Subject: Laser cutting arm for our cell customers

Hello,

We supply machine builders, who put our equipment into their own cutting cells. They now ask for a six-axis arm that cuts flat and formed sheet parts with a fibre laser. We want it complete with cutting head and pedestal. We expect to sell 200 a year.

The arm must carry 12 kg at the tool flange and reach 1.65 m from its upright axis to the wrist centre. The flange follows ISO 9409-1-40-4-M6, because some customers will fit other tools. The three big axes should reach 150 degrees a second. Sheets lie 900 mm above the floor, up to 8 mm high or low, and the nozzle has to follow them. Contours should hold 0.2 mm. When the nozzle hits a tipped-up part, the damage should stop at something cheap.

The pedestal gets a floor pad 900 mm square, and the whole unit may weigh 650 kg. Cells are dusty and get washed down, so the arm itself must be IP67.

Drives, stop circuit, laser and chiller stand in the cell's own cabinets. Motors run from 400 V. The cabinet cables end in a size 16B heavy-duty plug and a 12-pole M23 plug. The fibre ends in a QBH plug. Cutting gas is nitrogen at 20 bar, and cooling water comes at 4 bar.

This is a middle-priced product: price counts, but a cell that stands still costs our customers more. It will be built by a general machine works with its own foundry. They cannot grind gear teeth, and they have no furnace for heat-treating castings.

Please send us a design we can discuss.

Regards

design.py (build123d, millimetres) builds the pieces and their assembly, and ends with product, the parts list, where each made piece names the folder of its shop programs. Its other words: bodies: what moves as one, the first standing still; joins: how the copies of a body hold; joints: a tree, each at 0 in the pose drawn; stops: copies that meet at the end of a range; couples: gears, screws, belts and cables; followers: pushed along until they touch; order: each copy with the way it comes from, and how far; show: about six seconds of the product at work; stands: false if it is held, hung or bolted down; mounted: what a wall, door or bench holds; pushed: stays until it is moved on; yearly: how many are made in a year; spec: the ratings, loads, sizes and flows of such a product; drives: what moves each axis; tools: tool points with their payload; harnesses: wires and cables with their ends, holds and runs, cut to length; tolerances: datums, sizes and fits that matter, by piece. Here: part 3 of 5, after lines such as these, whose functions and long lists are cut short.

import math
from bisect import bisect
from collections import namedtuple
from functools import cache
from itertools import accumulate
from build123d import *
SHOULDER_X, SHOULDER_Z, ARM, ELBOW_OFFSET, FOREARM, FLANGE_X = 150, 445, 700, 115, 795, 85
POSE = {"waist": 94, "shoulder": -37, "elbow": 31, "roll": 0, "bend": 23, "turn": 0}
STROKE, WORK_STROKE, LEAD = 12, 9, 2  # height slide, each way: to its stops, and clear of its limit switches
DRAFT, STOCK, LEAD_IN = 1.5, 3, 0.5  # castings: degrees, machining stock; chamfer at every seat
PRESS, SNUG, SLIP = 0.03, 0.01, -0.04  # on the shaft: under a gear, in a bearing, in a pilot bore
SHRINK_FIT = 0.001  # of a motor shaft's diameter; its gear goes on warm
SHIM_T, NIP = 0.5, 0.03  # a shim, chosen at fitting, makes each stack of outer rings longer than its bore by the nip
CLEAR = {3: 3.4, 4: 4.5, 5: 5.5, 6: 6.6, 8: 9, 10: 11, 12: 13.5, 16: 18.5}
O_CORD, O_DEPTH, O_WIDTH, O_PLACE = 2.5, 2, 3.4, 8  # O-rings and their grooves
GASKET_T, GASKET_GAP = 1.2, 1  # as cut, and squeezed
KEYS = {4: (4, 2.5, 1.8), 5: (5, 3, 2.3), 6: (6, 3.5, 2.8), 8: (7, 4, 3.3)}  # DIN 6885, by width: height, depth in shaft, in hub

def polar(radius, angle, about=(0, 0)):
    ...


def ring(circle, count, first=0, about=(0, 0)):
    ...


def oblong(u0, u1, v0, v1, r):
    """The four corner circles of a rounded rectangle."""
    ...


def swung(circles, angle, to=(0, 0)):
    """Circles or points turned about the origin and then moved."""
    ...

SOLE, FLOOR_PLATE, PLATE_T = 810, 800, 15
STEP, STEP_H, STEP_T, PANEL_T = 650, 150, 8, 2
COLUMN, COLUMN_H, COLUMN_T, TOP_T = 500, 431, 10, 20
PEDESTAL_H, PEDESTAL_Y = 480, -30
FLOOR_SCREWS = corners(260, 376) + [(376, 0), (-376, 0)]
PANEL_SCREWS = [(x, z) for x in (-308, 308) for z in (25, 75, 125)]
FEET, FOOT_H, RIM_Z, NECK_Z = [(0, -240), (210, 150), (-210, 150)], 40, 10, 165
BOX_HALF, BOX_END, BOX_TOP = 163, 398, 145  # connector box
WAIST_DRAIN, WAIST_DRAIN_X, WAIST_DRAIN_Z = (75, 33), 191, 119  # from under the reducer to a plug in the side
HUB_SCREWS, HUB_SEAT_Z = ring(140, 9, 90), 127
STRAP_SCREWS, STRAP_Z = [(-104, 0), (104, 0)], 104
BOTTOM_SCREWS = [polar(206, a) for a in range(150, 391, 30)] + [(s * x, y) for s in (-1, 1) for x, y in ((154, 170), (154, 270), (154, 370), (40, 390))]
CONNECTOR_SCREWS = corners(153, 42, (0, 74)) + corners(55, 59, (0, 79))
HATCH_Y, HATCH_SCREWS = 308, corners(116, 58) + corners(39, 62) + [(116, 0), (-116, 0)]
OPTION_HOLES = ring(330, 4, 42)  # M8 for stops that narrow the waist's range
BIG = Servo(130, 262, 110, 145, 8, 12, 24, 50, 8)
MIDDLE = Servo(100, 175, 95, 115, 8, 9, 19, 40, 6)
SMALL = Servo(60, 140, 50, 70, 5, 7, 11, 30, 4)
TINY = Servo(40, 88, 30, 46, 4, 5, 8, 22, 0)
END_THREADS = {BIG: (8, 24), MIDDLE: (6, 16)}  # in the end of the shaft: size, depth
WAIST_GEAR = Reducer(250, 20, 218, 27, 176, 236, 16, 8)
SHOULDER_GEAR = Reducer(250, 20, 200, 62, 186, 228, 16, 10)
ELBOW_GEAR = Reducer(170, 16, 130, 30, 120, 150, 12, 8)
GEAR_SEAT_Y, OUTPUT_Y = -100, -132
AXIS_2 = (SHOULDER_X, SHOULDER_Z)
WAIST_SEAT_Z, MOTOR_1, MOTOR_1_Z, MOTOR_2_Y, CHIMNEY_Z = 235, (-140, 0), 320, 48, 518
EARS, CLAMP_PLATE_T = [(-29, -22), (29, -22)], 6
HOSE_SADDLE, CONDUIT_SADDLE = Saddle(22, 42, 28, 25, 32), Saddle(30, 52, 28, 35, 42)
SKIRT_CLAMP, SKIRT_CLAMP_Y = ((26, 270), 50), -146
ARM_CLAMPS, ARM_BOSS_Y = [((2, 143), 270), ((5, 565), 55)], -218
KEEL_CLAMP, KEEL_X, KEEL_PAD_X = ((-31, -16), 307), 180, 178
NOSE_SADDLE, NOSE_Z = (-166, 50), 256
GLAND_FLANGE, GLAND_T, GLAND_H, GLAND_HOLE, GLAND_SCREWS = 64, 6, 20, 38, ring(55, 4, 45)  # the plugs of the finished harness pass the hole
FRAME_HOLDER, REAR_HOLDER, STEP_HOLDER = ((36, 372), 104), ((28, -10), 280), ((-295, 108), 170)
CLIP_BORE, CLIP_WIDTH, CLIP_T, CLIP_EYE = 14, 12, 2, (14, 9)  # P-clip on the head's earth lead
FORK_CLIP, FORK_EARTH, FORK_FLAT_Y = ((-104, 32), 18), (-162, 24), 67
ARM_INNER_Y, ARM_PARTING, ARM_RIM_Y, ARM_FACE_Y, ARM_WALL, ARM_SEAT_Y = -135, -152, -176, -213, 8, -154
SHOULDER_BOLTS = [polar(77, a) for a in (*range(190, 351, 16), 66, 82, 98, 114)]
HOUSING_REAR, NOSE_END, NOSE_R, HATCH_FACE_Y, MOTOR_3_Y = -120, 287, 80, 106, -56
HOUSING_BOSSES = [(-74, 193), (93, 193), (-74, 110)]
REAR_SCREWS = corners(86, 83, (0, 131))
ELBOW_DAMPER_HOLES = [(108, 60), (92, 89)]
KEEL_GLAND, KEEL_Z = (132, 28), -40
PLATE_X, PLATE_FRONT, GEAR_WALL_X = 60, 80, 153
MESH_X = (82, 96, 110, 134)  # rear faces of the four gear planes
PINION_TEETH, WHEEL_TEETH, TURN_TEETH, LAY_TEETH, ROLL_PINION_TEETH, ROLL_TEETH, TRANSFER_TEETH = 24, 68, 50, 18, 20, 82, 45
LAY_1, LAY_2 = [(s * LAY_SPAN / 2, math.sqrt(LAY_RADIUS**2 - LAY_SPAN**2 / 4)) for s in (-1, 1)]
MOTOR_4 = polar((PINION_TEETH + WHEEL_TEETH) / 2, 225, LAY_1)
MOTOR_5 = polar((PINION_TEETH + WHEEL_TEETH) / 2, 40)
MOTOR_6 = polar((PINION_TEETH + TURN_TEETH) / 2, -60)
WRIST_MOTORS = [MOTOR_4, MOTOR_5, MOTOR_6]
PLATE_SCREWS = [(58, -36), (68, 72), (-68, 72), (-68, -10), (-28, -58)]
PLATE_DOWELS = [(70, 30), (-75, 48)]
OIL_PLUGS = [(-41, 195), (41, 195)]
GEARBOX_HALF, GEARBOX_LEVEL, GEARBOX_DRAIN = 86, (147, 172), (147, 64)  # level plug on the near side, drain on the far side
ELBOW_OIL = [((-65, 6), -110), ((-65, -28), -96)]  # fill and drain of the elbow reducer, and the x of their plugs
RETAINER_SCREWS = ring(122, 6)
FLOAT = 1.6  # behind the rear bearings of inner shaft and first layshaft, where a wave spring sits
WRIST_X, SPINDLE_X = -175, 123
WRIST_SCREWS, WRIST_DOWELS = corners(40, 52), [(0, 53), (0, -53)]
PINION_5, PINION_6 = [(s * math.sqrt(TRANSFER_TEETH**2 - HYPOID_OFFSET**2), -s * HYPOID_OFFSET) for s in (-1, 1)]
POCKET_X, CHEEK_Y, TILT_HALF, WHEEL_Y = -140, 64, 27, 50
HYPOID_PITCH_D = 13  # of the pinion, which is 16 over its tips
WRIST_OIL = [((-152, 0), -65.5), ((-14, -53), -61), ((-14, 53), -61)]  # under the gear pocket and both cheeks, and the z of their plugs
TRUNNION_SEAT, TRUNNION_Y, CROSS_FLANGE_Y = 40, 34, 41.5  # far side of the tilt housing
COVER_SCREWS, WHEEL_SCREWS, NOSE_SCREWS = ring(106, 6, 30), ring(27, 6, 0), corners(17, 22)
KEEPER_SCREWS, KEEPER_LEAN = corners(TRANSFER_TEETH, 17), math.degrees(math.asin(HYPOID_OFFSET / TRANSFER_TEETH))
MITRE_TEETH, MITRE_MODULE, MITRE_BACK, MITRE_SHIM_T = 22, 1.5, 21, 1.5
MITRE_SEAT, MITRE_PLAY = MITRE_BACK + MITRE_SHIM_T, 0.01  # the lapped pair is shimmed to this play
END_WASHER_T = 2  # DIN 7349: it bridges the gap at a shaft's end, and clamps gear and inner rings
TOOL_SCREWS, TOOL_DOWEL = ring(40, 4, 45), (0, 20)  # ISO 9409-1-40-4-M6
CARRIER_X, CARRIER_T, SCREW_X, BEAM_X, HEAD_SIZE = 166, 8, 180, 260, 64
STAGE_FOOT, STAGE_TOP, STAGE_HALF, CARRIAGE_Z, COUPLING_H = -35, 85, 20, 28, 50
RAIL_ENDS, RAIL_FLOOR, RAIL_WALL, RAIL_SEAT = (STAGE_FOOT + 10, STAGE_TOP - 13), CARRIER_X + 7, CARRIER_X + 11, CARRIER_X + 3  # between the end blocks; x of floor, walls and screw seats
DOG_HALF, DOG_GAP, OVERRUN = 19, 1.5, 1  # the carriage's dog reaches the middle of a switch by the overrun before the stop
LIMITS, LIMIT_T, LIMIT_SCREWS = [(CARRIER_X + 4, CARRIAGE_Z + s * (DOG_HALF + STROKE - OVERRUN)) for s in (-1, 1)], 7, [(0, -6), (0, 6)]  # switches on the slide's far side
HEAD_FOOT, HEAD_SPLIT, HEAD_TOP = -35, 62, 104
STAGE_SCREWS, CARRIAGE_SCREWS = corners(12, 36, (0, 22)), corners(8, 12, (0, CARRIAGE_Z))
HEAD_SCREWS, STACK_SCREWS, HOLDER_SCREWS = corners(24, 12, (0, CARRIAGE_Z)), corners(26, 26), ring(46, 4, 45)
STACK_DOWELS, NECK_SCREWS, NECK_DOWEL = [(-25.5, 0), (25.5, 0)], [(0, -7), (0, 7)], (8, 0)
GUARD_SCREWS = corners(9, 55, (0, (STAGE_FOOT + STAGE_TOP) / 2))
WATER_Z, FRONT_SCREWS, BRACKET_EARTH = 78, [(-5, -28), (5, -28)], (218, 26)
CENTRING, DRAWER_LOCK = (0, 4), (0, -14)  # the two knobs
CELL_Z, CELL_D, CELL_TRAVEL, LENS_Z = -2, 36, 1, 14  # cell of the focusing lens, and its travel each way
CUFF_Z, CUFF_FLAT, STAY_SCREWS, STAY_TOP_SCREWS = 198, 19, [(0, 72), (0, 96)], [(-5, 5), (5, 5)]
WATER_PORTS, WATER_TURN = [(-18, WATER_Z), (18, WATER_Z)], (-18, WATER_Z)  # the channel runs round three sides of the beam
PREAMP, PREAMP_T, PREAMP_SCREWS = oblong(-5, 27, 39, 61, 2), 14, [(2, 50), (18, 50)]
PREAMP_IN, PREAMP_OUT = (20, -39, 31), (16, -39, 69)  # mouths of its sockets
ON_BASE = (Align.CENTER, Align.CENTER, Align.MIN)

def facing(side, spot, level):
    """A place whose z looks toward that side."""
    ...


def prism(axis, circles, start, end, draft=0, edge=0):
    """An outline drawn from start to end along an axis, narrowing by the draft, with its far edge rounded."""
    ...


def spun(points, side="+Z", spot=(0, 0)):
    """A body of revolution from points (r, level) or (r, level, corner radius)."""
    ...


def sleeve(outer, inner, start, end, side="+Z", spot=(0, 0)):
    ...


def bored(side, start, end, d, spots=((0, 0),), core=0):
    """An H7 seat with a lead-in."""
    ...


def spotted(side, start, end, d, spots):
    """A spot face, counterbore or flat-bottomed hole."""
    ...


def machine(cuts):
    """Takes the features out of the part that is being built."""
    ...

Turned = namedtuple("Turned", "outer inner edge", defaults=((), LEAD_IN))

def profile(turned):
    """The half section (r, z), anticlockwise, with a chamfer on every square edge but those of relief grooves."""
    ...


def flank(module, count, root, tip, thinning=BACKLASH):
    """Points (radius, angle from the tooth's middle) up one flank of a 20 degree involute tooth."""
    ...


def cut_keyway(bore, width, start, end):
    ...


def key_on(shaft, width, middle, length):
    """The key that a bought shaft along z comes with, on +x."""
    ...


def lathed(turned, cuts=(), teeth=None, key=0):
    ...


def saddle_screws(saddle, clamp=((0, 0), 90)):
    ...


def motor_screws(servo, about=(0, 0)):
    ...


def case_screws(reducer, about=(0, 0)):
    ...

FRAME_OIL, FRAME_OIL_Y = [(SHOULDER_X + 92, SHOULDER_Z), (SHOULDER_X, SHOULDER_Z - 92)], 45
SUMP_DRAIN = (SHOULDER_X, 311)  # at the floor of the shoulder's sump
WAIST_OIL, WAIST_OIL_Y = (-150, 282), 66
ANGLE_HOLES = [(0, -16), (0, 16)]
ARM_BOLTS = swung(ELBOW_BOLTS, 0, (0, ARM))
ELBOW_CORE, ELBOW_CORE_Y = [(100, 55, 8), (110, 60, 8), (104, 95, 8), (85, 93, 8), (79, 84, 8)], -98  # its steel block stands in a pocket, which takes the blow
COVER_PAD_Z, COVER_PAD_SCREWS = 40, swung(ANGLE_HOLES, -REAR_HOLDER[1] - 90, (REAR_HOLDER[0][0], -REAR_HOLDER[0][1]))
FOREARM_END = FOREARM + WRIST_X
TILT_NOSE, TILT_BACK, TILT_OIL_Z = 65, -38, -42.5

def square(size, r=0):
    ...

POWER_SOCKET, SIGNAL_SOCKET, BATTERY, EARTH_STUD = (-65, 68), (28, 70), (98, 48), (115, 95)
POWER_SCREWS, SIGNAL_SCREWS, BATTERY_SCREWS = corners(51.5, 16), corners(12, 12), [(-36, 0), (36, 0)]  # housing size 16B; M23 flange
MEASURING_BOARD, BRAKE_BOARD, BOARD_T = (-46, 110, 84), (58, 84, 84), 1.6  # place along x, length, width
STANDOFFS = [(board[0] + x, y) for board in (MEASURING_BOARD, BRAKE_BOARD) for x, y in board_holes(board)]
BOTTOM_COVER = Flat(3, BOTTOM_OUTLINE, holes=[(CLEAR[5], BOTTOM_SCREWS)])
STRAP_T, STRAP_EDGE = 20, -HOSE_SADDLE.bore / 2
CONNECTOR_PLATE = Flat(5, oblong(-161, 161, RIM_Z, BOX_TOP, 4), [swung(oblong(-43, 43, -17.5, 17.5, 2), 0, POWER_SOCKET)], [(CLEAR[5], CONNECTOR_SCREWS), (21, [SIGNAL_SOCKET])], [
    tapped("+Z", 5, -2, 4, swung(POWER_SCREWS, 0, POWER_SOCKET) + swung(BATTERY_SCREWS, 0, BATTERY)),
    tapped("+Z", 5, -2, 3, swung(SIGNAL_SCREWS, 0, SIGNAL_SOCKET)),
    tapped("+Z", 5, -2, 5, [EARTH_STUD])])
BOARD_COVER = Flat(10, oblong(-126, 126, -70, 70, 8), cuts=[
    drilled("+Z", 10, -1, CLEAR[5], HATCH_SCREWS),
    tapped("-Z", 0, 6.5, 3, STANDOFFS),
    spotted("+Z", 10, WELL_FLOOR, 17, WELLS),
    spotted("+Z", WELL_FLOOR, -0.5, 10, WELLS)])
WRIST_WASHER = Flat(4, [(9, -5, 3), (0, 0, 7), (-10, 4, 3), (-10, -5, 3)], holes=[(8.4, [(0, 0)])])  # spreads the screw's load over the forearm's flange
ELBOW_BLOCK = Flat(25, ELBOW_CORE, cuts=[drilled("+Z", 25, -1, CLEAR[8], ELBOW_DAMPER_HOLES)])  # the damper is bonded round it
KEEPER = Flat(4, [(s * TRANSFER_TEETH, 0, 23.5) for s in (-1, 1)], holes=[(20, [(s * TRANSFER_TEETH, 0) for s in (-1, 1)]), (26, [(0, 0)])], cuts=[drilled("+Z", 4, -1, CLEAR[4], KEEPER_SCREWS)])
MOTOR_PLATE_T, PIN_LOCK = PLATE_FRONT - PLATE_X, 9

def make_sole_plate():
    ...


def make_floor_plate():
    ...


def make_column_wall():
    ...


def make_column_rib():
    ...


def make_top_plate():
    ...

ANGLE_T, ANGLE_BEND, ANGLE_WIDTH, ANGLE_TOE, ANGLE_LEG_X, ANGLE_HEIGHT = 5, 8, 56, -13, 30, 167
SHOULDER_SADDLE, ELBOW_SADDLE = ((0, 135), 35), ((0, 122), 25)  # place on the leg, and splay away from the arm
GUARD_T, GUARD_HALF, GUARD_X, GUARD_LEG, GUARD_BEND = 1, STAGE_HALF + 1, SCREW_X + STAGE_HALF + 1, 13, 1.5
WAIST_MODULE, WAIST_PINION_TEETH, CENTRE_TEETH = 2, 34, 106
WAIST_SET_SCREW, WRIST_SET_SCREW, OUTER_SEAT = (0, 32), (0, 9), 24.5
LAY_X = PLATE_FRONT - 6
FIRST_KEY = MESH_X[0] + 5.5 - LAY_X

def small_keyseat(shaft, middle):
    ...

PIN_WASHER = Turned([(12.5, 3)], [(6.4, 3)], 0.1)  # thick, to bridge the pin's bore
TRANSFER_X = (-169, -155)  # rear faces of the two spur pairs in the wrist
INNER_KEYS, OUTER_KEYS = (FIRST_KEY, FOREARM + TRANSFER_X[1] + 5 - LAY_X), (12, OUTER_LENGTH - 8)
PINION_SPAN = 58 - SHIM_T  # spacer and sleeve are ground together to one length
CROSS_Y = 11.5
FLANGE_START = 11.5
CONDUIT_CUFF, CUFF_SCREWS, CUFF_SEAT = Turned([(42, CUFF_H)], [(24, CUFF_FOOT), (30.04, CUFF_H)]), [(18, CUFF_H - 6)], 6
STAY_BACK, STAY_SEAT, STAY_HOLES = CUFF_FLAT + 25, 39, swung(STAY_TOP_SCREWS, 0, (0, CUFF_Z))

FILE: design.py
# ---------------------------------------------------------------- bought parts

CAP_HEADS = {3: (5.5, 2.5), 4: (7, 3), 5: (8.5, 4), 6: (10, 5), 8: (13, 6), 10: (16, 8), 12: (18, 10), 16: (24, 14)}  # diameter, key
BUTTON_HEADS = {3: (5.7, 2), 4: (7.6, 2.5), 5: (9.5, 3)}
SCREW_STANDARDS = {"Screw": "ISO4762", "Button screw": "ISO7380", "Sunk screw": "ISO10642", "Set screw": "ISO4026"}


def hexagon(flats, start, end):
    return prism("Z", [(*p, 0) for p in ring(flats / math.cos(math.radians(30)), 6)], start, end)


@cache
def make_screw(name):
    kind, _, size = name.rpartition(" M")
    d, length = map(int, size.split("x"))
    r = d / 2
    if kind == "Screw":
        head, key = CAP_HEADS[d]
        top, shape = d, [(r, 0), (head / 2, 0), (head / 2, 0.9 * d), (head / 2 - 0.09 * d, d)]
    elif kind == "Button screw":
        head, key = BUTTON_HEADS[d]
        top, shape = 0.55 * d, [(r, 0), (head / 2, 0), (head / 2, 0.08 * d), (0.38 * head, 0.4 * d, 0.6 * d), (0.2 * head, 0.55 * d)]
    elif kind == "Sunk screw":
        top, key, shape = 0, 0.6 * d, [(r, -0.62 * d), (1.12 * d, 0)]
    else:
        top, key, shape = 0, r, [(r, 0)]
    with BuildPart() as part:
        add(spun([(0, -length), (r - 0.4, -length), (r, 0.4 - length), *shape, (0, top)]))
        add(hexagon(key, top, top - 0.45 * d), mode=Mode.SUBTRACT)
    return part.part


@cache
def make_ring(outer, inner, height):
    """Washer, bush, thrust bearing or window."""
    return lathed(Turned([(outer, height)], [(inner, height)], 0))


@cache
def make_dowel(d, length):
    return lathed(Turned([(d, length)], edge=0.6))


def make_diamond_pin(d, length):
    """Its lower half is pressed in; its upper half bears only on two lands, along y."""
    with BuildPart() as part:
        add(lathed(Turned([(d, length / 2), (d + SLIP / 2, length)], edge=0.6)))
        add([prism("Z", [(side * x * d, y * d, 0) for x, y in ((0.05, -0.6), (0.6, -0.6), (0.6, 0.6), (0.05, 0.6), (0.35, 0))[::side]], length / 2, length) for side in (-1, 1)], mode=Mode.SUBTRACT)
    return part.part


@cache
def make_key(width, length):
    with BuildPart() as part:
        with BuildSketch(Plane.YZ):
            SlotOverall(length, width, rotation=90)
        extrude(amount=KEYS[width][0])
    return part.part


# Bearings: bore, outside, width, grams, what is ordered
BEARING_TYPES = {
    "6801": (12, 21, 5, 6, "ball bearing 6801"), "6901": (12, 24, 6, 10, "BEARING 6901"), "6903": (17, 30, 7, 18, "BEARING 6903"), "6905": (25, 42, 9, 42, "ball bearing 6905"), "6808": (40, 52, 7, 33, "ball bearing 6808"),
    "3901": (12, 24, 10, 17, "double-row angular contact bearing 3901, flush-ground"), "7004": (20, 42, 12, 66, "angular contact bearing 7004, flush-ground for preload"),
    "7013": (65, 100, 18, 420, "angular contact bearing 7013, flush-ground for preload"), "71914": (70, 100, 16, 330, "angular contact bearing 71914, flush-ground for preload"),
    "30202": (15, 35, 11.75, 55, "taper roller bearing 30202")}
TAPER_ROLLER = "30202"
DEEP_GROOVE = ("6801", "6901", "6903", "6905", "6808")


@cache
def make_bearing_ring(kind, which):
    bore, outside, width = BEARING_TYPES[kind][:3]
    race, rim = bore + 0.32 * (outside - bore), outside - 0.3 * (outside - bore)
    with BuildPart() as part:
        if kind == TAPER_ROLLER:  # the rollers are drawn with the cone, whose large end is at z = 0
            add(lathed(Turned([(rim, width, race)], [(bore, width)], 0.3) if which == "inner" else Turned([(outside, width)], [(rim + 0.1, width, race + 0.1)], 0.3)))
        else:
            add(lathed(Turned([(race, width)], [(bore, width)], 0.3) if which == "inner" else Turned([(outside, width)], [(rim, 0.3), (race + 0.1, width - 0.3), (rim, width)], 0.3)))
        if kind in DEEP_GROOVE:  # the row of balls is drawn with the outer ring, and runs in the inner ring's groove
            with Locations((0, 0, width / 2)):
                Torus((bore + outside) / 4, 0.14 * (outside - bore) + 0.05 * (which == "inner"), mode=Mode.SUBTRACT if which == "inner" else Mode.ADD)
    return part.part


@cache
def make_lip_seal(shaft, outside, width):
    r, big, k = shaft / 2, outside / 2, min(1, (outside - shaft) / 10)
    with BuildPart() as part:
        add(spun([(big, 0), (big, width), (r + 0.8 * k, width), (r - 0.25, 0.3 * width), (r + 0.6 * k, 0), (r + 1.8 * k, 0), (r + 2.2 * k, width - 1.5), (big - 1.5 * k, width - 1.5), (big - 1.5 * k, 0)]))
    return part.part


def make_o_ring(bore):
    with BuildPart() as part:
        Torus((bore + O_CORD) / 2, O_CORD / 2)
    return part.part


def make_wave_spring():
    """Three waves, 3.6 high when free, drawn a little into both seats."""
    rise, strip = FLOAT / 2, Rectangle(2.8, 0.3).face()
    sections = [Rot(0, 0, angle) * Pos(10.4, 0, rise * (1 + math.cos(math.radians(3 * angle)))) * Rot(90, 0, 0) * strip for angle in range(0, 121, 10)]
    with BuildPart() as part:
        wave = loft(sections, mode=Mode.PRIVATE)
        with PolarLocations(0, 3):
            add(wave)
    return part.part


MOTOR_SOCKETS = {  # mouths of the power socket and of the signal socket, and their way out
    BIG: ((-20, -77, -185), (20, -77, -233), (0, -1, 0)), MIDDLE: ((0, -58, -88), (0, -58, -112), (0, -1, 0)),
    SMALL: ((0, -10, -148), (0, 10, -148), (0, 0, -1)), TINY: ((0, 28, -80), (12, 28, -80), (0, 0, 1))}


@cache
def make_motor(servo):
    """Case of a servo motor with brake and resolver; the flange is at z = 0 and the shaft points up."""
    half, head, mouths = servo.size / 2, CAP_HEADS[servo.screw][0], MOTOR_SOCKETS[servo][:2]
    with BuildPart() as part:
        add(prism("Z", square(servo.size, servo.size / 16), 0, -servo.length, edge=servo.size / 40))
        for angle in range(45, 360, 90):
            add(prism("Z", swung([(servo.circle / 2, 0, head / 2 + 1), (servo.size, 0, half * 0.6)], angle), -servo.flange, -servo.length - 1), mode=Mode.SUBTRACT)
        for seam in (0.78, 0.975):
            with BuildSketch(Plane.XY.offset(-round(seam * servo.length))):
                Rectangle(2 * servo.size, 2 * servo.size)
                Rectangle(servo.size - 2, servo.size - 2, mode=Mode.SUBTRACT)
            extrude(amount=1, mode=Mode.SUBTRACT)
        if servo == BIG:
            with BuildSketch(Plane.XY.offset(-servo.flange)):  # the round stator shows between four corner bars
                Rectangle(76, 140)
                Rectangle(140, 76)
                Circle(half - 1, mode=Mode.SUBTRACT)
                Rectangle(114, 114, mode=Mode.SUBTRACT)
            extrude(amount=-129, mode=Mode.SUBTRACT)
            add([spun([(0, half - 1), (5, half - 1), (5, half + 2.5, 2), (0, half + 2.5)], "+Y", (x, -239)) for x in (-29, 29)])
            machine([spotted("+Y", half, half - 3, d, [(-43, z), (43, z)]) for d, z in ((6, -18), (4, -146), (6, -199))])  # holes for covers and lifting eyes
            add([sleeve(d, 0, half - 1, half + 12, "-Y", (x, z)) for d, (x, _, z) in zip((26, 20), mouths)])
        elif servo == MIDDLE:
            add([prism("Y", oblong(-6, 6, z - 9, z + 9, 1), -half + 1, y) for _, y, z in mouths])
        elif servo == SMALL:
            add([prism("Z", oblong(-9, 9, y - 6, y + 6, 1), -servo.length, z) for _, y, z in mouths])
        else:  # the connector block stands on the motor's end, and its plugs hang down the near side
            add([prism("Z", oblong(-2, 12, 0, 28, 1), -servo.length, -servo.length - 12, edge=1), prism("Z", oblong(-6, 18, 22, 34, 3), mouths[0][2], -servo.length - 12, edge=2)])
        add(sleeve(servo.pilot + SLIP, 0, 0, 3))
        add([sleeve(servo.shaft + 0.1, 0, -0.7 * servo.length, 3), sleeve(servo.size / 2 + 1, 0, -0.55 * servo.length - 1, -0.1 * servo.length + 1)], mode=Mode.SUBTRACT)
        machine([spotted("+Z", 0, -servo.flange, CLEAR[servo.screw], motor_screws(servo))])
    return part.part


@cache
def make_rotor(servo):
    with BuildPart() as part:
        r = servo.shaft * (1 + SHRINK_FIT * bool(servo.key)) / 2
        add(spun([(0, 0.1 - 0.7 * servo.length), (r, 0.1 - 0.7 * servo.length), (r, servo.reach - LEAD_IN), (r - LEAD_IN, servo.reach), (0, servo.reach)]))
        add(sleeve(servo.size / 2, 0, -0.55 * servo.length, -0.1 * servo.length))
        if servo.key:
            add(key_on(servo.shaft, servo.key, 0.62 * servo.reach, 0.6 * servo.reach))
        if servo in END_THREADS:
            size, depth = END_THREADS[servo]
            machine([spotted("+Z", servo.reach, servo.reach - depth, size, [(0, 0)])])
    return part.part


def make_reducer_case(reducer):
    """The seat is at z = 0 and the output lies above it."""
    with BuildPart() as part:
        r = (reducer.pilot + SLIP) / 2
        add(spun([(0, -reducer.depth), (r - 1, -reducer.depth), (r, 1 - reducer.depth), (r, 0), (reducer.flange / 2, 0), (reducer.flange / 2, reducer.thick, 1), (0, reducer.thick)]))
        if reducer == WAIST_GEAR:
            add(sleeve(reducer.pilot, 0, 0, 50))
        add(sleeve(reducer.pilot + 1, reducer.pilot - 2 * O_DEPTH, -O_PLACE - O_WIDTH / 2, -O_PLACE + O_WIDTH / 2), mode=Mode.SUBTRACT)
        add(sleeve(reducer.output + 0.06, 0, -reducer.depth, 50), mode=Mode.SUBTRACT)
        machine([spotted("+Z", reducer.thick, 0, CLEAR[reducer.screw], case_screws(reducer))])
    return part.part


OUTPUT_H, HUB_H, OUTPUT_THREAD = GEAR_SEAT_Y - OUTPUT_Y, WAIST_SEAT_Z - NECK_Z, 22


def make_reducer_output(reducer, bolts):
    with BuildPart() as part:
        add(sleeve(reducer.output + SLIP, 0, 2 - reducer.depth, OUTPUT_H))
        add(spun([(0, OUTPUT_H), (30 + SLIP / 2, OUTPUT_H), (30 + SLIP / 2, OUTPUT_H + 5, 1), (0, OUTPUT_H + 5)]))
        machine([spotted("-Z", -reducer.depth, 10.1, 30.1, [(0, 0)]), spotted("+Z", OUTPUT_H, OUTPUT_H - OUTPUT_THREAD, reducer.screw, bolts)])
    return part.part


def input_screw_z(servo, motor_y):
    return motor_y - GEAR_SEAT_Y + 9 - END_THREADS[servo][0]


def make_reducer_input(servo, motor_y):
    """Input gear shaft, shrunk and screwed on its motor at the bench; z = 0 is the motor's flange."""
    size, end = END_THREADS[servo][0], motor_y - GEAR_SEAT_Y + 10
    with BuildPart() as part:
        add(spun([(0, 6), (15, 6), (15, end - 1), (14, end), (0, end)]))
        if servo == BIG:
            add(sleeve(42, 0, 6, servo.reach + 10))
        machine([bored("-Z", 6, servo.reach, servo.shaft), spotted("+Z", end, 6, CLEAR[size], [(0, 0)]),
                 spotted("+Z", end, input_screw_z(servo, motor_y), CAP_HEADS[size][0] + 1, [(0, 0)])])
        cut_keyway(servo.shaft, servo.key, 6, servo.reach)
    return part.part


def make_waist_hub():
    with BuildPart() as part:
        add(sleeve(WAIST_GEAR.output + SLIP, 60.2, -HUB_H, WAIST_GEAR.depth - 2))
        add(sleeve(92.1, 0, -5.1, 10.1), mode=Mode.SUBTRACT)
        machine([spotted("+Z", WAIST_GEAR.depth, -5.1, 80.1, [(0, 0)]), spotted("-Z", -HUB_H, OUTPUT_THREAD - HUB_H, 12, HUB_SCREWS),
                 spotted("-Z", -HUB_H, WAIST_GEAR.depth, 6, [WAIST_DRAIN])])
    return part.part


def make_waist_input():
    with BuildPart() as part:
        add([sleeve(80 + 2 * PRESS, 64, -5, 56), sleeve(92, 64, -5, 10), sleeve(88, 64, 26, 35), key_on(80, 8, 45, 18)])
    return part.part

def make_hypoid_wheel():
    """Its seat is at z = 0. Wheel and pinion are drawn up to their pitch surfaces, which touch"""
    pitch = PINION_6[0] + HYPOID_PITCH_D / 2 - WHEEL_Y
    with BuildPart() as part:
        add(spun([(9, 0), (29.5, 0), (30.5, pitch), (45.5, pitch), (45.5, 8), (29.9, 8), (29.9, 10), (26, 10), (24, 5), (9, 5)]))
        with BuildSketch(Plane.XY.offset(pitch)):
            with PolarLocations(38.5, 60):
                Rectangle(21, 1.7, rotation=30)
        extrude(amount=1.8, mode=Mode.SUBTRACT)
        machine([spotted("+Z", 5, 0, CLEAR[5], WHEEL_SCREWS)])
    return part.part


def make_hypoid_pinion():
    """Pinion of three helical teeth on its shaft."""
    starts, root, toe, heel = 3, 9.2, 142, 123
    with BuildPart() as part:
        add(lathed(Turned([(12 + SNUG, 107 - SHIM_T), (15, 121), (root - 0.4, heel + 1)]), [
            spotted("-Z", 0, 0.5, 13, [(0, 0)]), spotted("-Z", 0, 13, 5, [(0, 0)]), *[small_keyseat(12, x + 5 - TRANSFER_X[0]) for x in TRANSFER_X]]))
        with BuildSketch(Plane.XY.offset(heel), mode=Mode.PRIVATE) as section:
            Polygon(*[polar(d / 2, 360 * k / starts + angle) for k in range(starts) for d, angle in ((root, -50), (HYPOID_PITCH_D, -28), (HYPOID_PITCH_D, 0), (HYPOID_PITCH_D, 28), (root, 50))], align=None)
        add(Solid.extrude_linear_with_rotation(section.sketch.face(), (0, 0, heel), (0, 0, toe - heel), 300))
    return part.part


def make_mitre_gear():
    """The pitch cone's apex is at the origin; a tooth lies on +x."""
    r, m, lean, toe = MITRE_MODULE * MITRE_TEETH / 2, MITRE_MODULE, math.sqrt(0.5), 0.7
    back, count = r / lean, MITRE_TEETH / lean
    crest, foot = (r + m * lean, r - m * lean), (r - 1.6 * m * lean, r + 1.6 * m * lean)
    side = flank(m, count, back - 1.25 * m, back + 1.2 * m, MITRE_PLAY / 2 / m)
    gap = [polar(radius, s * (180 / count - a)) for s in (1, -1) for radius, a in side[::s]]
    sections = [Face(Wire.make_polygon([Vector(r + (u - back) * lean, v, r - (u - back) * lean) * k for u, v in gap])) for k in (toe - 0.02, 1.05)]
    with BuildPart() as part:
        add(spun([(6, 11), (9, 11), (foot[0] * toe, foot[1] * toe), (crest[0] * toe, crest[1] * toe), crest, foot, (13, MITRE_BACK), (6, MITRE_BACK)]))
        cutter = loft(sections, ruled=True, mode=Mode.PRIVATE)
        with PolarLocations(0, MITRE_TEETH, 180 / MITRE_TEETH):
            add(cutter, mode=Mode.SUBTRACT)
        cut_keyway(12, 4, 10, MITRE_BACK)
    return part.part


def make_locknut():
    with BuildPart() as part:
        add(spun(profile(Turned([(80, 11)], [(60, 11)], 1))))
        with PolarLocations(40, 4):
            Box(6, 7, 11, align=ON_BASE, mode=Mode.SUBTRACT)
    return part.part


@cache
def make_cup(outside, height):
    """Core plug or sealing cap."""
    return lathed(Turned([(outside, height)], [(0, 2), (outside - 4, height)]))


@cache
def make_oil_plug():
    with BuildPart() as part:
        add([sleeve(10, 0, -8, 0), sleeve(14, 0, 0, 3)])
        add(hexagon(5, 3, -2), mode=Mode.SUBTRACT)
    return part.part


def make_flush_plug():
    with BuildPart() as part:
        add(spun([(0, -8), (4.5, -8), (5, -7.5), (5, 0), (0, 0)]))
        add(hexagon(5, 0, -4), mode=Mode.SUBTRACT)
    return part.part


MAIN_BUNDLE = 27


def make_gland(bore):
    """Split cable entry. Its halves, and its slit grommets for the single cables, are drawn as one body with one hole"""
    with BuildPart() as part:
        add(spun([(bore / 2, 0), (GLAND_FLANGE / 2, 0), (GLAND_FLANGE / 2, GLAND_T), (23, GLAND_T), (23, GLAND_H, 3), (bore / 2, GLAND_H, 3)]))
        machine([spotted("+Z", GLAND_T, 0, CLEAR[4], GLAND_SCREWS)])
    return part.part


def make_standoff():
    with BuildPart() as part:
        add([hexagon(5.5, -10, 0), sleeve(3, 0, 0, 6)])
        machine([spotted("-Z", -10, -3, 3, [(0, 0)])])
    return part.part


def make_power_socket():
    with BuildPart() as part:
        add([prism("Z", oblong(-56.5, 56.5, -22, 22, 4), 0, 4), prism("Z", oblong(-46.5, 46.5, -21.5, 21.5, 4), 4, 26), prism("Z", oblong(-42, 42, -17, 17, 2), 0, -12)])
        machine([spotted("+Z", 4, 0, CLEAR[4], POWER_SCREWS)])
    return part.part


def make_signal_socket():
    with BuildPart() as part:
        add([prism("Z", square(32, 3), 0, 2), sleeve(23, 0, 2, 18), sleeve(20, 0, -10, 0)])
        machine([spotted("+Z", 2, 0, CLEAR[3], SIGNAL_SCREWS)])
    return part.part


def make_battery():
    with BuildPart() as part:
        add([prism("Z", oblong(-42, 42, -15, 15, 4), 0, 3), prism("Z", oblong(-30, 30, -15, 15, 3), 3, 31, edge=2)])
        machine([spotted("+Z", 3, 0, CLEAR[4], BATTERY_SCREWS)])
    return part.part


def make_button_boot():
    with BuildPart() as part:
        add(spun([(0, -6.5), (2, -6.5), (2, -3), (6, -3), (6, -2), (5, -2), (5, 0), (7, 0), (7, 3, 2.5), (0, 3)]))
    return part.part


CARRIAGE_HALF = 24


def make_stage_rail():
    """A low channel between two end blocks; screw and carriage show between its walls and the guard."""
    front = SCREW_X + STAGE_HALF
    with BuildPart() as part:
        add(prism("Z", oblong(CARRIER_X, RAIL_WALL, -STAGE_HALF, STAGE_HALF, 1), *RAIL_ENDS))
        add(prism("Z", oblong(RAIL_FLOOR, front, -16, 16, 0), *RAIL_ENDS), mode=Mode.SUBTRACT)
        add(prism("Z", oblong(CARRIER_X, front, -STAGE_HALF, STAGE_HALF, 2), RAIL_ENDS[0], STAGE_FOOT, edge=1.5))
        add(prism("Z", swung(square(TINY.size, 2), 0, (SCREW_X, 0)), RAIL_ENDS[1], STAGE_TOP))
        for end, way in zip(RAIL_ENDS, (-1, 1)):  # bearing blocks, which end the travel
            add(prism("Z", oblong(CARRIER_X + 1, 188, -7, 7, 0), end, CARRIAGE_Z + way * (CARRIAGE_HALF + STROKE)))
        add(sleeve(TINY.pilot + SLIP, 0, STAGE_TOP, STAGE_TOP + 2, spot=(SCREW_X, 0)))
        machine([spotted("+Z", STAGE_TOP + 2, STAGE_FOOT + 2.9, 8.1, [(SCREW_X, 0)]), spotted("+Z", STAGE_TOP, STAGE_TOP - 12, 4, motor_screws(TINY, (SCREW_X, 0))),
                 spotted("+X", RAIL_FLOOR, RAIL_SEAT, 7.5, STAGE_SCREWS), spotted("+X", RAIL_SEAT, CARRIER_X, CLEAR[4], STAGE_SCREWS),
                 spotted("+X", front, front - 7, 3, GUARD_SCREWS), spotted("+Y", STAGE_HALF, STAGE_HALF - 6, 3, LIMIT_HOLES)])
    return part.part


def make_stage_carriage():
    """With the steel dog for the limit switches on its far side."""
    with BuildPart() as part:
        add(prism("Z", oblong(RAIL_FLOOR + 1, 190, -15.96, 15.96, 1), CARRIAGE_Z - CARRIAGE_HALF, CARRIAGE_Z + CARRIAGE_HALF))
        add(prism("Z", oblong(RAIL_WALL + 0.5, 188, 0, STAGE_HALF - DOG_GAP, 0), CARRIAGE_Z - DOG_HALF, CARRIAGE_Z + DOG_HALF))
        machine([spotted("+Z", STAGE_TOP, STAGE_FOOT, 8.1, [(SCREW_X, 0)]), spotted("+X", 190, 181, 4, CARRIAGE_SCREWS)])
    return part.part


LIMIT_HOLES, LIMIT_LEAD = [spot for place in LIMITS for spot in swung(LIMIT_SCREWS, 0, place)], (-9, 14, 0)


def make_limit_switch():
    """A flat proximity switch that senses on both faces; its nose, on +x, looks over the rail's wall at the carriage's dog."""
    with BuildPart() as part:
        add(prism("Z", [(-13, -8, 2), (6, -8, 2), (15, -5, 2), (15, 5, 2), (6, 8, 2), (-13, 8, 2)], -LIMIT_T / 2, LIMIT_T / 2))
        add(sleeve(5, 0, 9, LIMIT_LEAD[1], "+Y", LIMIT_LEAD[::2]))
        machine([spotted("+Z", LIMIT_T, -LIMIT_T, CLEAR[3], LIMIT_SCREWS)])
    return part.part


def make_cable_clip():
    """A P-clip; its screw is at the origin, and the cables run along y."""
    with BuildPart() as part:
        add(prism("Y", [(*CLIP_EYE, CLIP_EYE[1])], -CLIP_WIDTH / 2, CLIP_WIDTH / 2))
        add(prism("Z", oblong(-CLIP_WIDTH / 2, CLIP_EYE[0], -CLIP_WIDTH / 2, CLIP_WIDTH / 2, 2), 0, CLIP_T))
        add(prism("Y", [(*CLIP_EYE, CLIP_BORE / 2)], -CLIP_WIDTH, CLIP_WIDTH), mode=Mode.SUBTRACT)
        machine([spotted("+Z", CLIP_T, 0, CLEAR[5], [(0, 0)])])
    return part.part


COUPLING_SCREWS = [(0, 4), (0, 22)]


def make_coupling():
    return lathed(Turned([(20, 9), (15, 18), (20, 28)], [(8, 28)]), [spotted("+Y", 10, 2, 4, COUPLING_SCREWS)])


def make_lens(d):
    with BuildPart() as part:
        with BuildSketch(Plane.XZ):
            with BuildLine():
                Polyline((0, 7), (0, 0), (d / 2, 0), (d / 2, 6), (11, 6))
                TangentArc((0, 7), (11, 6), tangent=(1, 0))
            make_face()
        revolve(axis=Axis.Z)
    return part.part


def make_ceramic_tip():
    return lathed(Turned([(10.5, 3.5), (12.6, 6.5), (10.5 + SLIP, 9)], [(7.5, 9)], 0))


def make_tip_insert():
    return lathed(Turned([(7.5, 9)], [(6, 7), (5, 9)], 0))


def make_shoulder_washer():
    return lathed(Turned([(8, 1.5), (5.4, 7.5)], [(4.1, 7.5)], 0))


def make_spring_plunger():
    """Its pin is pressed in by half of its stroke."""
    return lathed(Turned([(2.4, CELL_TRAVEL), (5, CELL_TRAVEL + 12)], [(0, 11), (2.5, CELL_TRAVEL + 12)], 0.3))


PLUG_SEAT, PLUG_LENGTH, BAYONET_Z, BAYONET_TURN = 14, 45, 36, 60


def make_fibre_receiver():
    """QBH receiver: the plug's two pins go down the slots and turn into the groove."""
    with BuildPart() as part:
        add(lathed(Turned([(24, 16), (22, 18), (30, 44)], [(12, PLUG_SEAT), (16, 44)])))
        add([sleeve(20, 0, BAYONET_Z - 1.52, BAYONET_Z + 1.52), prism("Z", oblong(-9.7, 9.7, -1.7, 1.7, 0), BAYONET_Z, 44)], mode=Mode.SUBTRACT)
    return part.part


def make_fibre_plug():
    with BuildPart() as part:
        add([lathed(Turned([(16 + SLIP, 31), (20, PLUG_LENGTH - 6), (20, PLUG_LENGTH, 10)])), sleeve(3, 0, -9.5, 9.5, "+X", (0, BAYONET_Z - PLUG_SEAT))])
    return part.part


def make_preamplifier():
    face = -HEAD_SIZE / 2 - PREAMP_T
    with BuildPart() as part:
        add(prism("Y", PREAMP, -HEAD_SIZE / 2, face, edge=1))
        add([sleeve(6.3, 0, z, z + reach, spot=(x, y)) for (x, y, z), reach in ((PREAMP_IN, 9), (PREAMP_OUT, -9))])
        machine([spotted("-Y", face, face + 4, 6, PREAMP_SCREWS), spotted("-Y", face, -HEAD_SIZE / 2, CLEAR[3], PREAMP_SCREWS)])
    return part.part


def make_lens_knob():
    return lathed(Turned([(4, 15), (12, 20)]))


FITTING_MOUTH = (0, 14, 13)


def make_elbow_fitting():
    with BuildPart() as part:
        add([sleeve(5, 0, -4, 0), hexagon(8, 0, 7), spun([(0, 7), (5.5, 7), (5.5, 19, 2), (0, 19)]), sleeve(10, 0, 0, FITTING_MOUTH[1], "+Y", (0, FITTING_MOUTH[2]))])
        add([sleeve(2.6, 0, -4, FITTING_MOUTH[2]), sleeve(4, 0, -2, FITTING_MOUTH[1], "+Y", (0, FITTING_MOUTH[2]))], mode=Mode.SUBTRACT)
    return part.part


def make_sensor_socket():
    with BuildPart() as part:
        add([sleeve(1.3, 0, -19.53, -17), sleeve(4, 0, -17, -5), sleeve(5, 0, -5, 0), hexagon(8, 0, 3), sleeve(6.3, 0, 3, 10)])
    return part.part


# ---------------------------------------------------------------- places

PEDESTAL = Pos(0, PEDESTAL_Y, 2 * PLATE_T)
BASE = Pos(0, 0, PEDESTAL_H)
FRAME = BASE * Rot(0, 0, POSE["waist"] - 90)
LOWER = FRAME * Pos(SHOULDER_X, 0, SHOULDER_Z) * Rot(0, POSE["shoulder"], 0)
ELBOW = LOWER * Pos(0, 0, ARM) * Rot(0, POSE["elbow"], 0)
GEARBOX = ELBOW * Pos(0, 0, ELBOW_OFFSET)
ROLL = GEARBOX * Rot(POSE["roll"], 0, 0)
WRIST = ROLL * Pos(FOREARM, 0, 0)
TILT = WRIST * Rot(0, POSE["bend"], 0)
TOOL = TILT * Rot(POSE["turn"], 0, 0)
HEAD = TOOL * Pos(BEAM_X, 0, 0)


def on(frame, side, level, spot=(0, 0), turn=0):
    return frame * facing(side, spot, level) * Rot(0, 0, turn)


def on_each(frame, side, level, spots):
    return [on(frame, side, level, spot) for spot in spots]


def clamp_on(frame, side, level, clamp):
    """A place whose y runs along the hose."""
    return on(frame, side, level, clamp[0], (-clamp[1] if side in ("+Y", "-Z") else clamp[1]) - 90)


def meshing(centre, count, other, other_count, other_turn):
    """The angle at which a gear's teeth lie in the gaps of its mate."""
    line = math.degrees(math.atan2(centre[1] - other[1], centre[0] - other[0]))
    return line + 180 + 180 / count + (line - other_turn) * other_count / count


def keyed(place, shaft, width, z):
    return place * Pos(shaft / 2 - KEYS[width][1], 0, z)


LAY_2_TURN = meshing(LAY_2, ROLL_PINION_TEETH, (0, 0), ROLL_TEETH, 90)
LAY_1_TURN = meshing(LAY_1, LAY_TEETH, LAY_2, WHEEL_TEETH, LAY_2_TURN)
LAYS = [on(GEARBOX, "+X", LAY_X, LAY_1, LAY_1_TURN), on(GEARBOX, "+X", MESH_X[2], LAY_2, LAY_2_TURN)]
PIN_CLAMP = on(GEARBOX, "-X", PLATE_X + PIN_LOCK, LAY_2)
MOTORS = {
    1: on(FRAME, "-Z", MOTOR_1_Z, MOTOR_1), 2: on(FRAME, "-Y", MOTOR_2_Y, AXIS_2, 180), 3: on(ELBOW, "-Y", MOTOR_3_Y, turn=-90),
    **{4 + k: on(GEARBOX, "+X", PLATE_X, spot) for k, spot in enumerate(WRIST_MOTORS)}, 7: on(TOOL, "-Z", STAGE_TOP + COUPLING_H, (SCREW_X, 0))}
ROTOR_1 = MOTORS[1] * Rot(0, 0, -meshing(MOTOR_1, WAIST_PINION_TEETH, (0, 0), CENTRE_TEETH, 0))
WRIST_ROTORS = [
    MOTORS[4] * Rot(0, 0, meshing(MOTOR_4, PINION_TEETH, LAY_1, WHEEL_TEETH, LAY_1_TURN)),
    MOTORS[5] * Rot(0, 0, meshing(MOTOR_5, PINION_TEETH, (0, 0), WHEEL_TEETH, 0)),
    MOTORS[6] * Rot(0, 0, meshing(MOTOR_6, PINION_TEETH, (0, 0), TURN_TEETH, 0))]
CASES = [on(FRAME, "-Z", WAIST_SEAT_Z), on(FRAME, "-Y", GEAR_SEAT_Y, AXIS_2), on(ELBOW, "-Y", GEAR_SEAT_Y)]
INNER, OUTER = on(ROLL, "+X", LAY_X), on(ROLL, "+X", MESH_X[1])
HYPOIDS = [on(WRIST, "+X", TRANSFER_X[0], spot, meshing(spot, TRANSFER_TEETH, (0, 0), TRANSFER_TEETH, 0)) for spot in (PINION_5, PINION_6)]
TRANSFER_STEP = TRANSFER_X[1] - TRANSFER_X[0]
CROSS = on(TILT, "+Y", 0, turn=180 / MITRE_TEETH)
FLANGE = on(TOOL, "+X", FLANGE_START)
KEEPER_PLACE = on(WRIST, "-X", POCKET_X, turn=KEEPER_LEAN)
END_WASHERS = [*[on(place, "-Z", 0) for place in HYPOIDS], on(TOOL, "-X", FLANGE_START - 0.5), on(CROSS, "-Z", CROSS_Y - 0.5)]
WAIST_PINION_PLACE, WRIST_PINIONS = on(ROTOR_1, "-Z", 52), [place * Pos(0, 0, 6) for place in WRIST_ROTORS]
CHEEKS = [on(WRIST, "-Y", 0), on(WRIST, "+Y", 0)]
HATCH = BASE * Pos(0, HATCH_Y, BOX_TOP + GASKET_GAP)
BOARD_Z, GASKET_Z, BOTTOM_Z = -10, (GASKET_GAP - GASKET_T) / 2, RIM_Z - GASKET_GAP - BOTTOM_COVER.thick
PANEL_Y = BOX_END + GASKET_GAP + CONNECTOR_PLATE.thick
REAR = on(ELBOW, "-X", HOUSING_REAR, turn=180)
SIDE = on(ELBOW, "+Y", HATCH_FACE_Y)
STRAP = BASE * Pos(0, 0, STRAP_Z - STRAP_T)
CLAMP_PLATES = [clamp_on(FRAME, "-Y", SKIRT_CLAMP_Y, SKIRT_CLAMP), *[clamp_on(LOWER, "-Y", ARM_BOSS_Y, c) for c in ARM_CLAMPS], clamp_on(ELBOW, "+X", KEEL_PAD_X, KEEL_CLAMP)]
HOSE_SEATS = [place * Pos(0, 0, CLAMP_PLATE_T) for place in CLAMP_PLATES] + [clamp_on(FRAME, "-Z", NOSE_Z, (NOSE_SADDLE, 270)), on(STRAP, "+Y", STRAP_EDGE, (0, STRAP_T / 2), 180)]
ANGLES = [clamp_on(FRAME, "+Y", MOTOR_2_Y, FRAME_HOLDER), clamp_on(ELBOW, "+Y", HATCH_FACE_Y + GASKET_GAP + COVER_PAD_Z, REAR_HOLDER)]
CONDUIT_SEATS = [on(ANGLES[0], "-X", ANGLE_LEG_X, SHOULDER_SADDLE[0], -90 - SHOULDER_SADDLE[1]), on(ANGLES[1], "+X", ANGLE_LEG_X + ANGLE_T, ELBOW_SADDLE[0], ELBOW_SADDLE[1] - 90),
                 clamp_on(PEDESTAL, "+Y", STEP / 2, STEP_HOLDER)]
CLIP_PLACE = clamp_on(WRIST, "+Y", FORK_FLAT_Y, FORK_CLIP) * Rot(0, 0, 180)
GLANDS = [FRAME * Pos(0, 0, CHIMNEY_Z), on(ELBOW, "-Z", KEEL_Z, KEEL_GLAND)]
INSERTS = on_each(MOTORS[3], "-Z", 0, motor_screws(MIDDLE)) + on_each(CLAMP_PLATES[3], "+Z", 0, EARS) + on_each(ANGLES[1], "+Z", 0, ANGLE_HOLES)
WRIST_WASHERS = [on(WRIST, "+X" if y * z > 0 else "-X", WRIST_X - 12 - WRIST_WASHER.thick * (y * z > 0), (y, z), 180 * (y < 0)) for y, z in WRIST_SCREWS]
OIL_PLUG_PLACES = [on(FRAME, "+Y", WAIST_OIL_Y, WAIST_OIL)] + on_each(ELBOW, "+X", KEEL_PAD_X, OIL_PLUGS)
FLUSH_PLUGS = [  # the body that each goes with, and its place
    ("base", on(BASE, "+X", WAIST_DRAIN_X, (WAIST_DRAIN[1], WAIST_DRAIN_Z))), *[("frame", on(FRAME, "+Y", FRAME_OIL_Y, spot)) for spot in FRAME_OIL],
    *[("housing", on(ELBOW, "-X", x, spot)) for spot, x in ELBOW_OIL],
    ("housing", on(ELBOW, "-Y", -GEARBOX_HALF, GEARBOX_LEVEL)), ("housing", on(ELBOW, "+Y", GEARBOX_HALF, GEARBOX_DRAIN)),
    *[("forearm", on(WRIST, "-Z", z, spot)) for spot, z in WRIST_OIL], ("tilt", on(TILT, "-Z", TILT_OIL_Z)), ("frame", on(FRAME, "+Y", FRAME_OIL_Y, SUMP_DRAIN))]
HOLDER_Z, CONE_Z, TIP_Z, TUBE_Z, SOCKET_Z = -57, -120, -131, 94, 153
PLUNGERS = [on(HEAD, side, s * CELL_D / 2, CENTRING) for side, s in (("-X", -1), ("+Y", 1))]
PORT_Z = HOLDER_Z + 12.8
FITTINGS = [*[on(HEAD, "+Y", 32, port, 180) for port in WATER_PORTS], on(HEAD, "+Y", 27, (0, PORT_Z), 180)]  # water in, water out, gas
LIMIT_PLACES = [on(TOOL, side, STAGE_HALF + LIMIT_T / 2, spot) for side, spot in zip(("+Y", "-Y"), LIMITS)]
SENSOR = on(HEAD, "-Y", -27, (0, PORT_Z))
# Of each pair, one is a round dowel and the other a diamond pin, relieved toward it
PIN_PAIRS = [on_each(GEARBOX, "-X", PLATE_FRONT + 8, PLATE_DOWELS), on_each(WRIST, "+X", WRIST_X - 8, WRIST_DOWELS), on_each(HEAD, "+Z", HEAD_SPLIT - 8, STACK_DOWELS)]
DIAMOND_PINS = [Plane(second.position, x_dir=first.position - second.position, z_dir=second.z_axis.direction).location for first, second in PIN_PAIRS]
DOWELS = [first for first, _ in PIN_PAIRS] + [on(TOOL, "+X", FLANGE_X - 8, TOOL_DOWEL), on(TOOL, "+X", 126, NECK_DOWEL)]
SMALL_KEYS = [keyed(LAYS[0], 14, 4, FIRST_KEY), *[keyed(INNER, 12, 4, z) for z in INNER_KEYS],
              keyed(HYPOIDS[0], 12, 4, 5), keyed(HYPOIDS[1], 12, 4, 5 + TRANSFER_STEP), keyed(CROSS, 12, 4, CROSS_Y + 5), keyed(FLANGE, 12, 4, 5)]
SHAFT_KEYS = [keyed(OUTER, OUTER_SEAT, 5, z) for z in OUTER_KEYS]
ROLL_KEY = keyed(on(ROLL, "+X", 0, turn=90), 62, 8, 150)

# Bearings by place: type, where, the copy that holds the outer ring, and the one in the inner ring
Bearing = namedtuple("Bearing", "kind place housing shaft")
BEARINGS = {
    "roll rear": Bearing("7013", on(ROLL, "+X", 164), "Elbow housing-1", "Forearm-1"),
    "roll front": Bearing("71914", on(ROLL, "+X", 254), "Elbow housing-1", "Forearm-1"),
    "outer rear": Bearing("6905", on(ROLL, "+X", SPINDLE_X), "Forearm-1", "Outer shaft-1"),
    "outer front": Bearing("6905", on(ROLL, "+X", FOREARM_END - 9), "Forearm-1", "Outer shaft-1"),
    "inner rear": Bearing("6901", INNER, "Motor plate-1", "Inner shaft-1"),
    "inner front": Bearing("6901", on(WRIST, "+X", POCKET_X), "Wrist fork-1", "Inner shaft-1"),
    "lay 1 rear": Bearing("6901", LAYS[0], "Motor plate-1", "First layshaft-1"),
    "lay 1 front": Bearing("6801", LAYS[0] * Pos(0, 0, 80), "Elbow housing-1", "First layshaft-1"),
    **{f"pinion {k + 1} {end}": Bearing("3901", HYPOIDS[k] * Pos(0, 0, z), "Wrist fork-1", f"Hypoid pinion-{k + 1}") for k in (0, 1) for end, z in (("front", 39 + PINION_SPAN), ("rear", 29))},
    "bend": Bearing("30202", CHEEKS[0] * Pos(0, 0, CHEEK_Y - 3), "Wrist cover-1", "Tilt hub-1"),
    "cross outer": Bearing("30202", CHEEKS[1] * Pos(0, 0, CHEEK_Y - 3), "Wrist cover-2", "Cross shaft-1"),
    "cross inner": Bearing("6903", CROSS * Pos(0, 0, MITRE_SEAT), "Tilt trunnion-1", "Cross shaft-1"),
    "trunnion": Bearing("6808", on(TILT, "+Y", TRUNNION_Y), "Wrist fork-1", "Tilt trunnion-1"),
    "flange rear": Bearing("7004", on(TILT, "+X", MITRE_SEAT), "Tilt housing-1", "Tool flange-1"),
    "flange front": Bearing("7004", on(TILT, "+X", 50), "Tilt housing-1", "Tool flange-1"),
}

# Screws by what they hold: the screw, the body that it goes with, and where its heads bear
FIXINGS = {
    "floor plate": ("Sunk screw M10x25", "base", on_each(PEDESTAL, "+Z", -0.1, FLOOR_SCREWS)),
    "front panel": ("Button screw M4x8", "base", on_each(PEDESTAL, "-Y", -STEP / 2, PANEL_SCREWS)),
    "feet": ("Screw M16x65", "base", on_each(BASE, "+Z", FOOT_H + 3, FEET)),
    "waist hub": ("Screw M12x55", "base", on_each(BASE, "-Z", HUB_SEAT_Z, HUB_SCREWS)),
    "gland strap": ("Screw M8x30", "base", on_each(STRAP, "-Z", 0, STRAP_SCREWS)),
    **{f"{body} gland": ("Screw M4x12", body, on_each(place, "+Z", GLAND_T, GLAND_SCREWS)) for body, place in zip(("frame", "housing"), GLANDS)},
    "bottom cover": ("Button screw M5x12", "base", on_each(BASE, "-Z", BOTTOM_Z, BOTTOM_SCREWS)),
    "option holes": ("Set screw M8x8", "base", on_each(BASE, "-Z", 114, OPTION_HOLES)),
    "connector plate": ("Screw M5x14", "base", on_each(BASE, "+Y", PANEL_Y, CONNECTOR_SCREWS)),
    "power socket": ("Button screw M4x8", "base", on_each(BASE, "+Y", PANEL_Y + 4, swung(POWER_SCREWS, 0, POWER_SOCKET))),
    "signal socket": ("Button screw M3x6", "base", on_each(BASE, "+Y", PANEL_Y + 2, swung(SIGNAL_SCREWS, 0, SIGNAL_SOCKET))),
    "battery": ("Button screw M4x8", "base", on_each(BASE, "-Y", BOX_END - 2, swung(BATTERY_SCREWS, 0, BATTERY))),
    "earth": ("Button screw M5x6", "base", [on(BASE, "-Y", BOX_END + GASKET_GAP, EARTH_STUD)]),
    "boards": ("Button screw M3x6", "base", on_each(HATCH, "-Z", BOARD_Z - BOARD_T, STANDOFFS)),
    "board cover": ("Screw M5x20", "base", on_each(HATCH, "+Z", BOARD_COVER.thick, HATCH_SCREWS)),
    "waist case": ("Screw M8x35", "frame", on_each(CASES[0], "+Z", WAIST_GEAR.thick, case_screws(WAIST_GEAR))),
    "shoulder case": ("Screw M10x35", "frame", on_each(CASES[1], "+Z", SHOULDER_GEAR.thick, case_screws(SHOULDER_GEAR))),
    **{f"motor {k}": ("Screw M8x25", "frame", on_each(MOTORS[k], "-Z", -BIG.flange, motor_screws(BIG))) for k in (1, 2)},
    "waist pinion": ("Set screw M6x8", "rotor 1", [on(WAIST_PINION_PLACE, "+Y", BIG.shaft / 2 + 8, WAIST_SET_SCREW)]),
    "shoulder input": ("Screw M8x120", "rotor 2", [on(MOTORS[2], "+Z", input_screw_z(BIG, MOTOR_2_Y))]),
    "elbow input": ("Screw M6x20", "rotor 3", [on(MOTORS[3], "+Z", input_screw_z(MIDDLE, MOTOR_3_Y))]),
    **{f"{body} angle": ("Screw M8x16", body, on_each(place, "+Z", ANGLE_T, ANGLE_HOLES)) for body, place in zip(("frame", "housing"), ANGLES)},
    "shoulder": ("Screw M10x40", "lower arm", on_each(LOWER, "-Y", ARM_SEAT_Y, SHOULDER_BOLTS)),
    "elbow": ("Screw M8x35", "lower arm", on_each(LOWER, "-Y", ARM_SEAT_Y, ARM_BOLTS)),
    "elbow case": ("Screw M8x35", "housing", on_each(CASES[2], "+Z", ELBOW_GEAR.thick, case_screws(ELBOW_GEAR))),
    "elbow damper": ("Screw M8x45", "housing", on_each(ELBOW, "-Y", ELBOW_CORE_Y - ELBOW_BLOCK.thick, ELBOW_DAMPER_HOLES)),
    "near bosses": ("Set screw M8x8", "housing", on_each(ELBOW, "-Y", -101, HOUSING_BOSSES)),
    "far bosses": ("Set screw M8x8", "housing", on_each(ELBOW, "+Y", 100, HOUSING_BOSSES[::2])),
    "motor 3": ("Screw M8x20", "housing", on_each(MOTORS[3], "-Z", -MIDDLE.flange, motor_screws(MIDDLE))),
    **{f"motor {k}": ("Screw M5x14", "housing", on_each(MOTORS[k], "-Z", -SMALL.flange, motor_screws(SMALL))) for k in (4, 5, 6)},
    **{f"pinion of motor {k}": ("Set screw M4x4", f"rotor {k}", [on(place, "+Y", SMALL.shaft / 2 + 4, WRIST_SET_SCREW)]) for k, place in enumerate(WRIST_PINIONS, 4)},
    "motor plate": ("Screw M6x25", "housing", on_each(GEARBOX, "-X", PLATE_X + 7, PLATE_SCREWS)),
    "layshaft pin": ("Screw M6x16", "housing", [PIN_CLAMP * Pos(0, 0, PIN_WASHER.outer[0][1])]),
    "roll retainer": ("Screw M5x20", "housing", on_each(GEARBOX, "+X", 280, RETAINER_SCREWS)),
    "rear cover": ("Screw M5x20", "housing", on_each(REAR, "+Z", 10, REAR_SCREWS)),
    "motor cover": ("Screw M5x16", "housing", on_each(SIDE, "+Z", 7, ring(168, 6))),
    **{f"wrist {row}": ("Screw M8x35", "forearm", on_each(WRIST, "-X", WRIST_X - 12 - WRIST_WASHER.thick, [p for p in WRIST_SCREWS if p[1] * s > 0])) for row, s in (("top", 1), ("bottom", -1))},
    "keeper": ("Sunk screw M4x12", "forearm", on_each(KEEPER_PLACE, "+Z", KEEPER.thick - 0.12, KEEPER_SCREWS)),
    **{f"wrist cover {k + 1}": ("Screw M4x10", "forearm", on_each(place, "+Z", CHEEK_Y + 3, COVER_SCREWS)) for k, place in enumerate(CHEEKS)},
    "bend wheel": ("Screw M5x35", "tilt", on_each(TILT, "-Y", -WHEEL_Y - 5, WHEEL_SCREWS)),
    "turn wheel": ("Screw M5x12", "cross shaft", on_each(CROSS, "+Z", WHEEL_Y + 5, WHEEL_SCREWS)),
    "nose cap": ("Screw M4x12", "tilt", on_each(TILT, "+X", 69.5, NOSE_SCREWS)),
    **{f"end of {body}": ("Button screw M5x12", body, [place * Pos(0, 0, END_WASHER_T)]) for body, place in zip(("pinion 5", "pinion 6", "flange", "cross shaft"), END_WASHERS)},
    "adapter": ("Screw M6x16", "flange", on_each(TOOL, "+X", FLANGE_X + 6, TOOL_SCREWS)),
    "carrier": ("Screw M6x25", "flange", on_each(TOOL, "+X", 146, NECK_SCREWS)),
    "stage": ("Screw M4x12", "flange", on_each(TOOL, "+X", RAIL_SEAT, STAGE_SCREWS)),
    "limit switches": ("Screw M3x12", "flange", on_each(TOOL, "+Y", STAGE_HALF + LIMIT_T, LIMIT_HOLES)),
    "coupling": ("Set screw M4x6", "rotor 7", on_each(TOOL * Pos(SCREW_X, 0, STAGE_TOP + 10), "+Y", 10, COUPLING_SCREWS)),
    "motor 7": ("Screw M4x65", "flange", on_each(MOTORS[7], "-Z", -TINY.flange, motor_screws(TINY))),

    "guard": ("Button screw M3x6", "flange", on_each(TOOL, "+X", GUARD_X, GUARD_SCREWS)),
    "head bracket": ("Screw M4x16", "head", on_each(TOOL, "+X", 199, CARRIAGE_SCREWS)),
    "head": ("Screw M5x70", "head", on_each(HEAD, "+X", 26, HEAD_SCREWS)),
    "collimator": ("Screw M4x45", "head", on_each(HEAD, "+Z", 99, STACK_SCREWS)),
    "nozzle holder": ("Screw M4x25", "head", on_each(HEAD, "-Z", HOLDER_Z + 5.5, HOLDER_SCREWS)),
    "centring": ("Set screw M4x12", "head", [on(HEAD, "+X", CELL_D / 2 + 12, CENTRING)]),
    "stay": ("Screw M5x16", "head", on_each(HEAD, "+Y", STAY_SEAT, STAY_SCREWS)),
    "stay top": ("Screw M4x20", "head", on_each(HEAD, "+Y", 31, STAY_HOLES)),
    "preamplifier": ("Screw M3x16", "head", on_each(HEAD, "-Y", 4 - HEAD_SIZE / 2 - PREAMP_T, PREAMP_SCREWS)),
    "head front": ("Button screw M3x6", "head", on_each(HEAD, "-Y", -HEAD_SIZE / 2, FRONT_SCREWS)),
    "bracket earth": ("Button screw M5x6", "head", [on(TOOL, "-Y", -HEAD_SIZE / 2, BRACKET_EARTH)]),
    "fork earth": ("Button screw M5x6", "forearm", [on(WRIST, "+Y", FORK_FLAT_Y, FORK_EARTH)]),
    "water plug": ("Set screw M5x5", "head", [on(HEAD, "-X", -HEAD_SIZE / 2, WATER_TURN)]),
    "clip": ("Screw M5x10", "forearm", [CLIP_PLACE * Pos(0, 0, CLIP_T)]),
    "cuff": ("Screw M3x16", "head", on_each(HEAD * Pos(0, 0, CUFF_Z), "+Y", CUFF_SEAT, CUFF_SCREWS)),
}
CLAMP_BODIES = ["frame", "lower arm", "lower arm", "housing", "frame", "base"]
for k, place in enumerate(CLAMP_PLATES):
    FIXINGS[f"clamp plate {k + 1}"] = ("Screw M8x16", CLAMP_BODIES[k], on_each(place, "+Z", CLAMP_PLATE_T, EARS))
for k, place in enumerate(HOSE_SEATS):
    FIXINGS[f"hose clamp {k + 1}"] = ("Screw M5x30" if k < len(CLAMP_PLATES) else "Screw M5x35", CLAMP_BODIES[k], on_each(place, "+Z", HOSE_SADDLE.height, saddle_screws(HOSE_SADDLE)))
for k, (name, body) in enumerate((("Screw M5x40", "frame"), ("Screw M5x40", "housing"), ("Screw M5x45", "base"))):
    FIXINGS[f"conduit clamp {k + 1}"] = (name, body, on_each(CONDUIT_SEATS[k], "+Z", CONDUIT_SADDLE.height, saddle_screws(CONDUIT_SADDLE)))


def screws(name):
    return [place * make_screw(name) for screw, _, places in FIXINGS.values() if screw == name for place in places]


def rings(kind, which):
    return [b.place * make_bearing_ring(kind, which) for b in BEARINGS.values() if b.kind == kind]


def copies(piece, places):
    return [place * piece for place in places]


def shims(outer, inner, places):
    return [place * Pos(0, 0, -NIP / 2) * make_ring(outer - 0.1, inner, SHIM_T + NIP) for place in places]


if __name__ == "__main__":
    quarters = [PEDESTAL * Rot(0, 0, angle) for angle in range(0, 360, 90)]
    assembly = Compound(children=[
        PEDESTAL * Pos(0, 0, -2 * PLATE_T) * make_sole_plate(),  # Sole plate-1
        PEDESTAL * Pos(0, 0, -PLATE_T) * make_floor_plate(),  # Floor plate-1
        *copies(make_column_wall(), [on(q, "-Y", COLUMN_T - COLUMN / 2, (COLUMN_T / 2, 0)) for q in quarters]),  # Column wall
        *copies(make_column_rib(), [on(q, "-Y", COLUMN_T / 2, (COLUMN_T - COLUMN / 2, 0)) for q in quarters]),  # Column rib
        PEDESTAL * Pos(0, 0, COLUMN_H) * make_top_plate(),  # Top plate-1
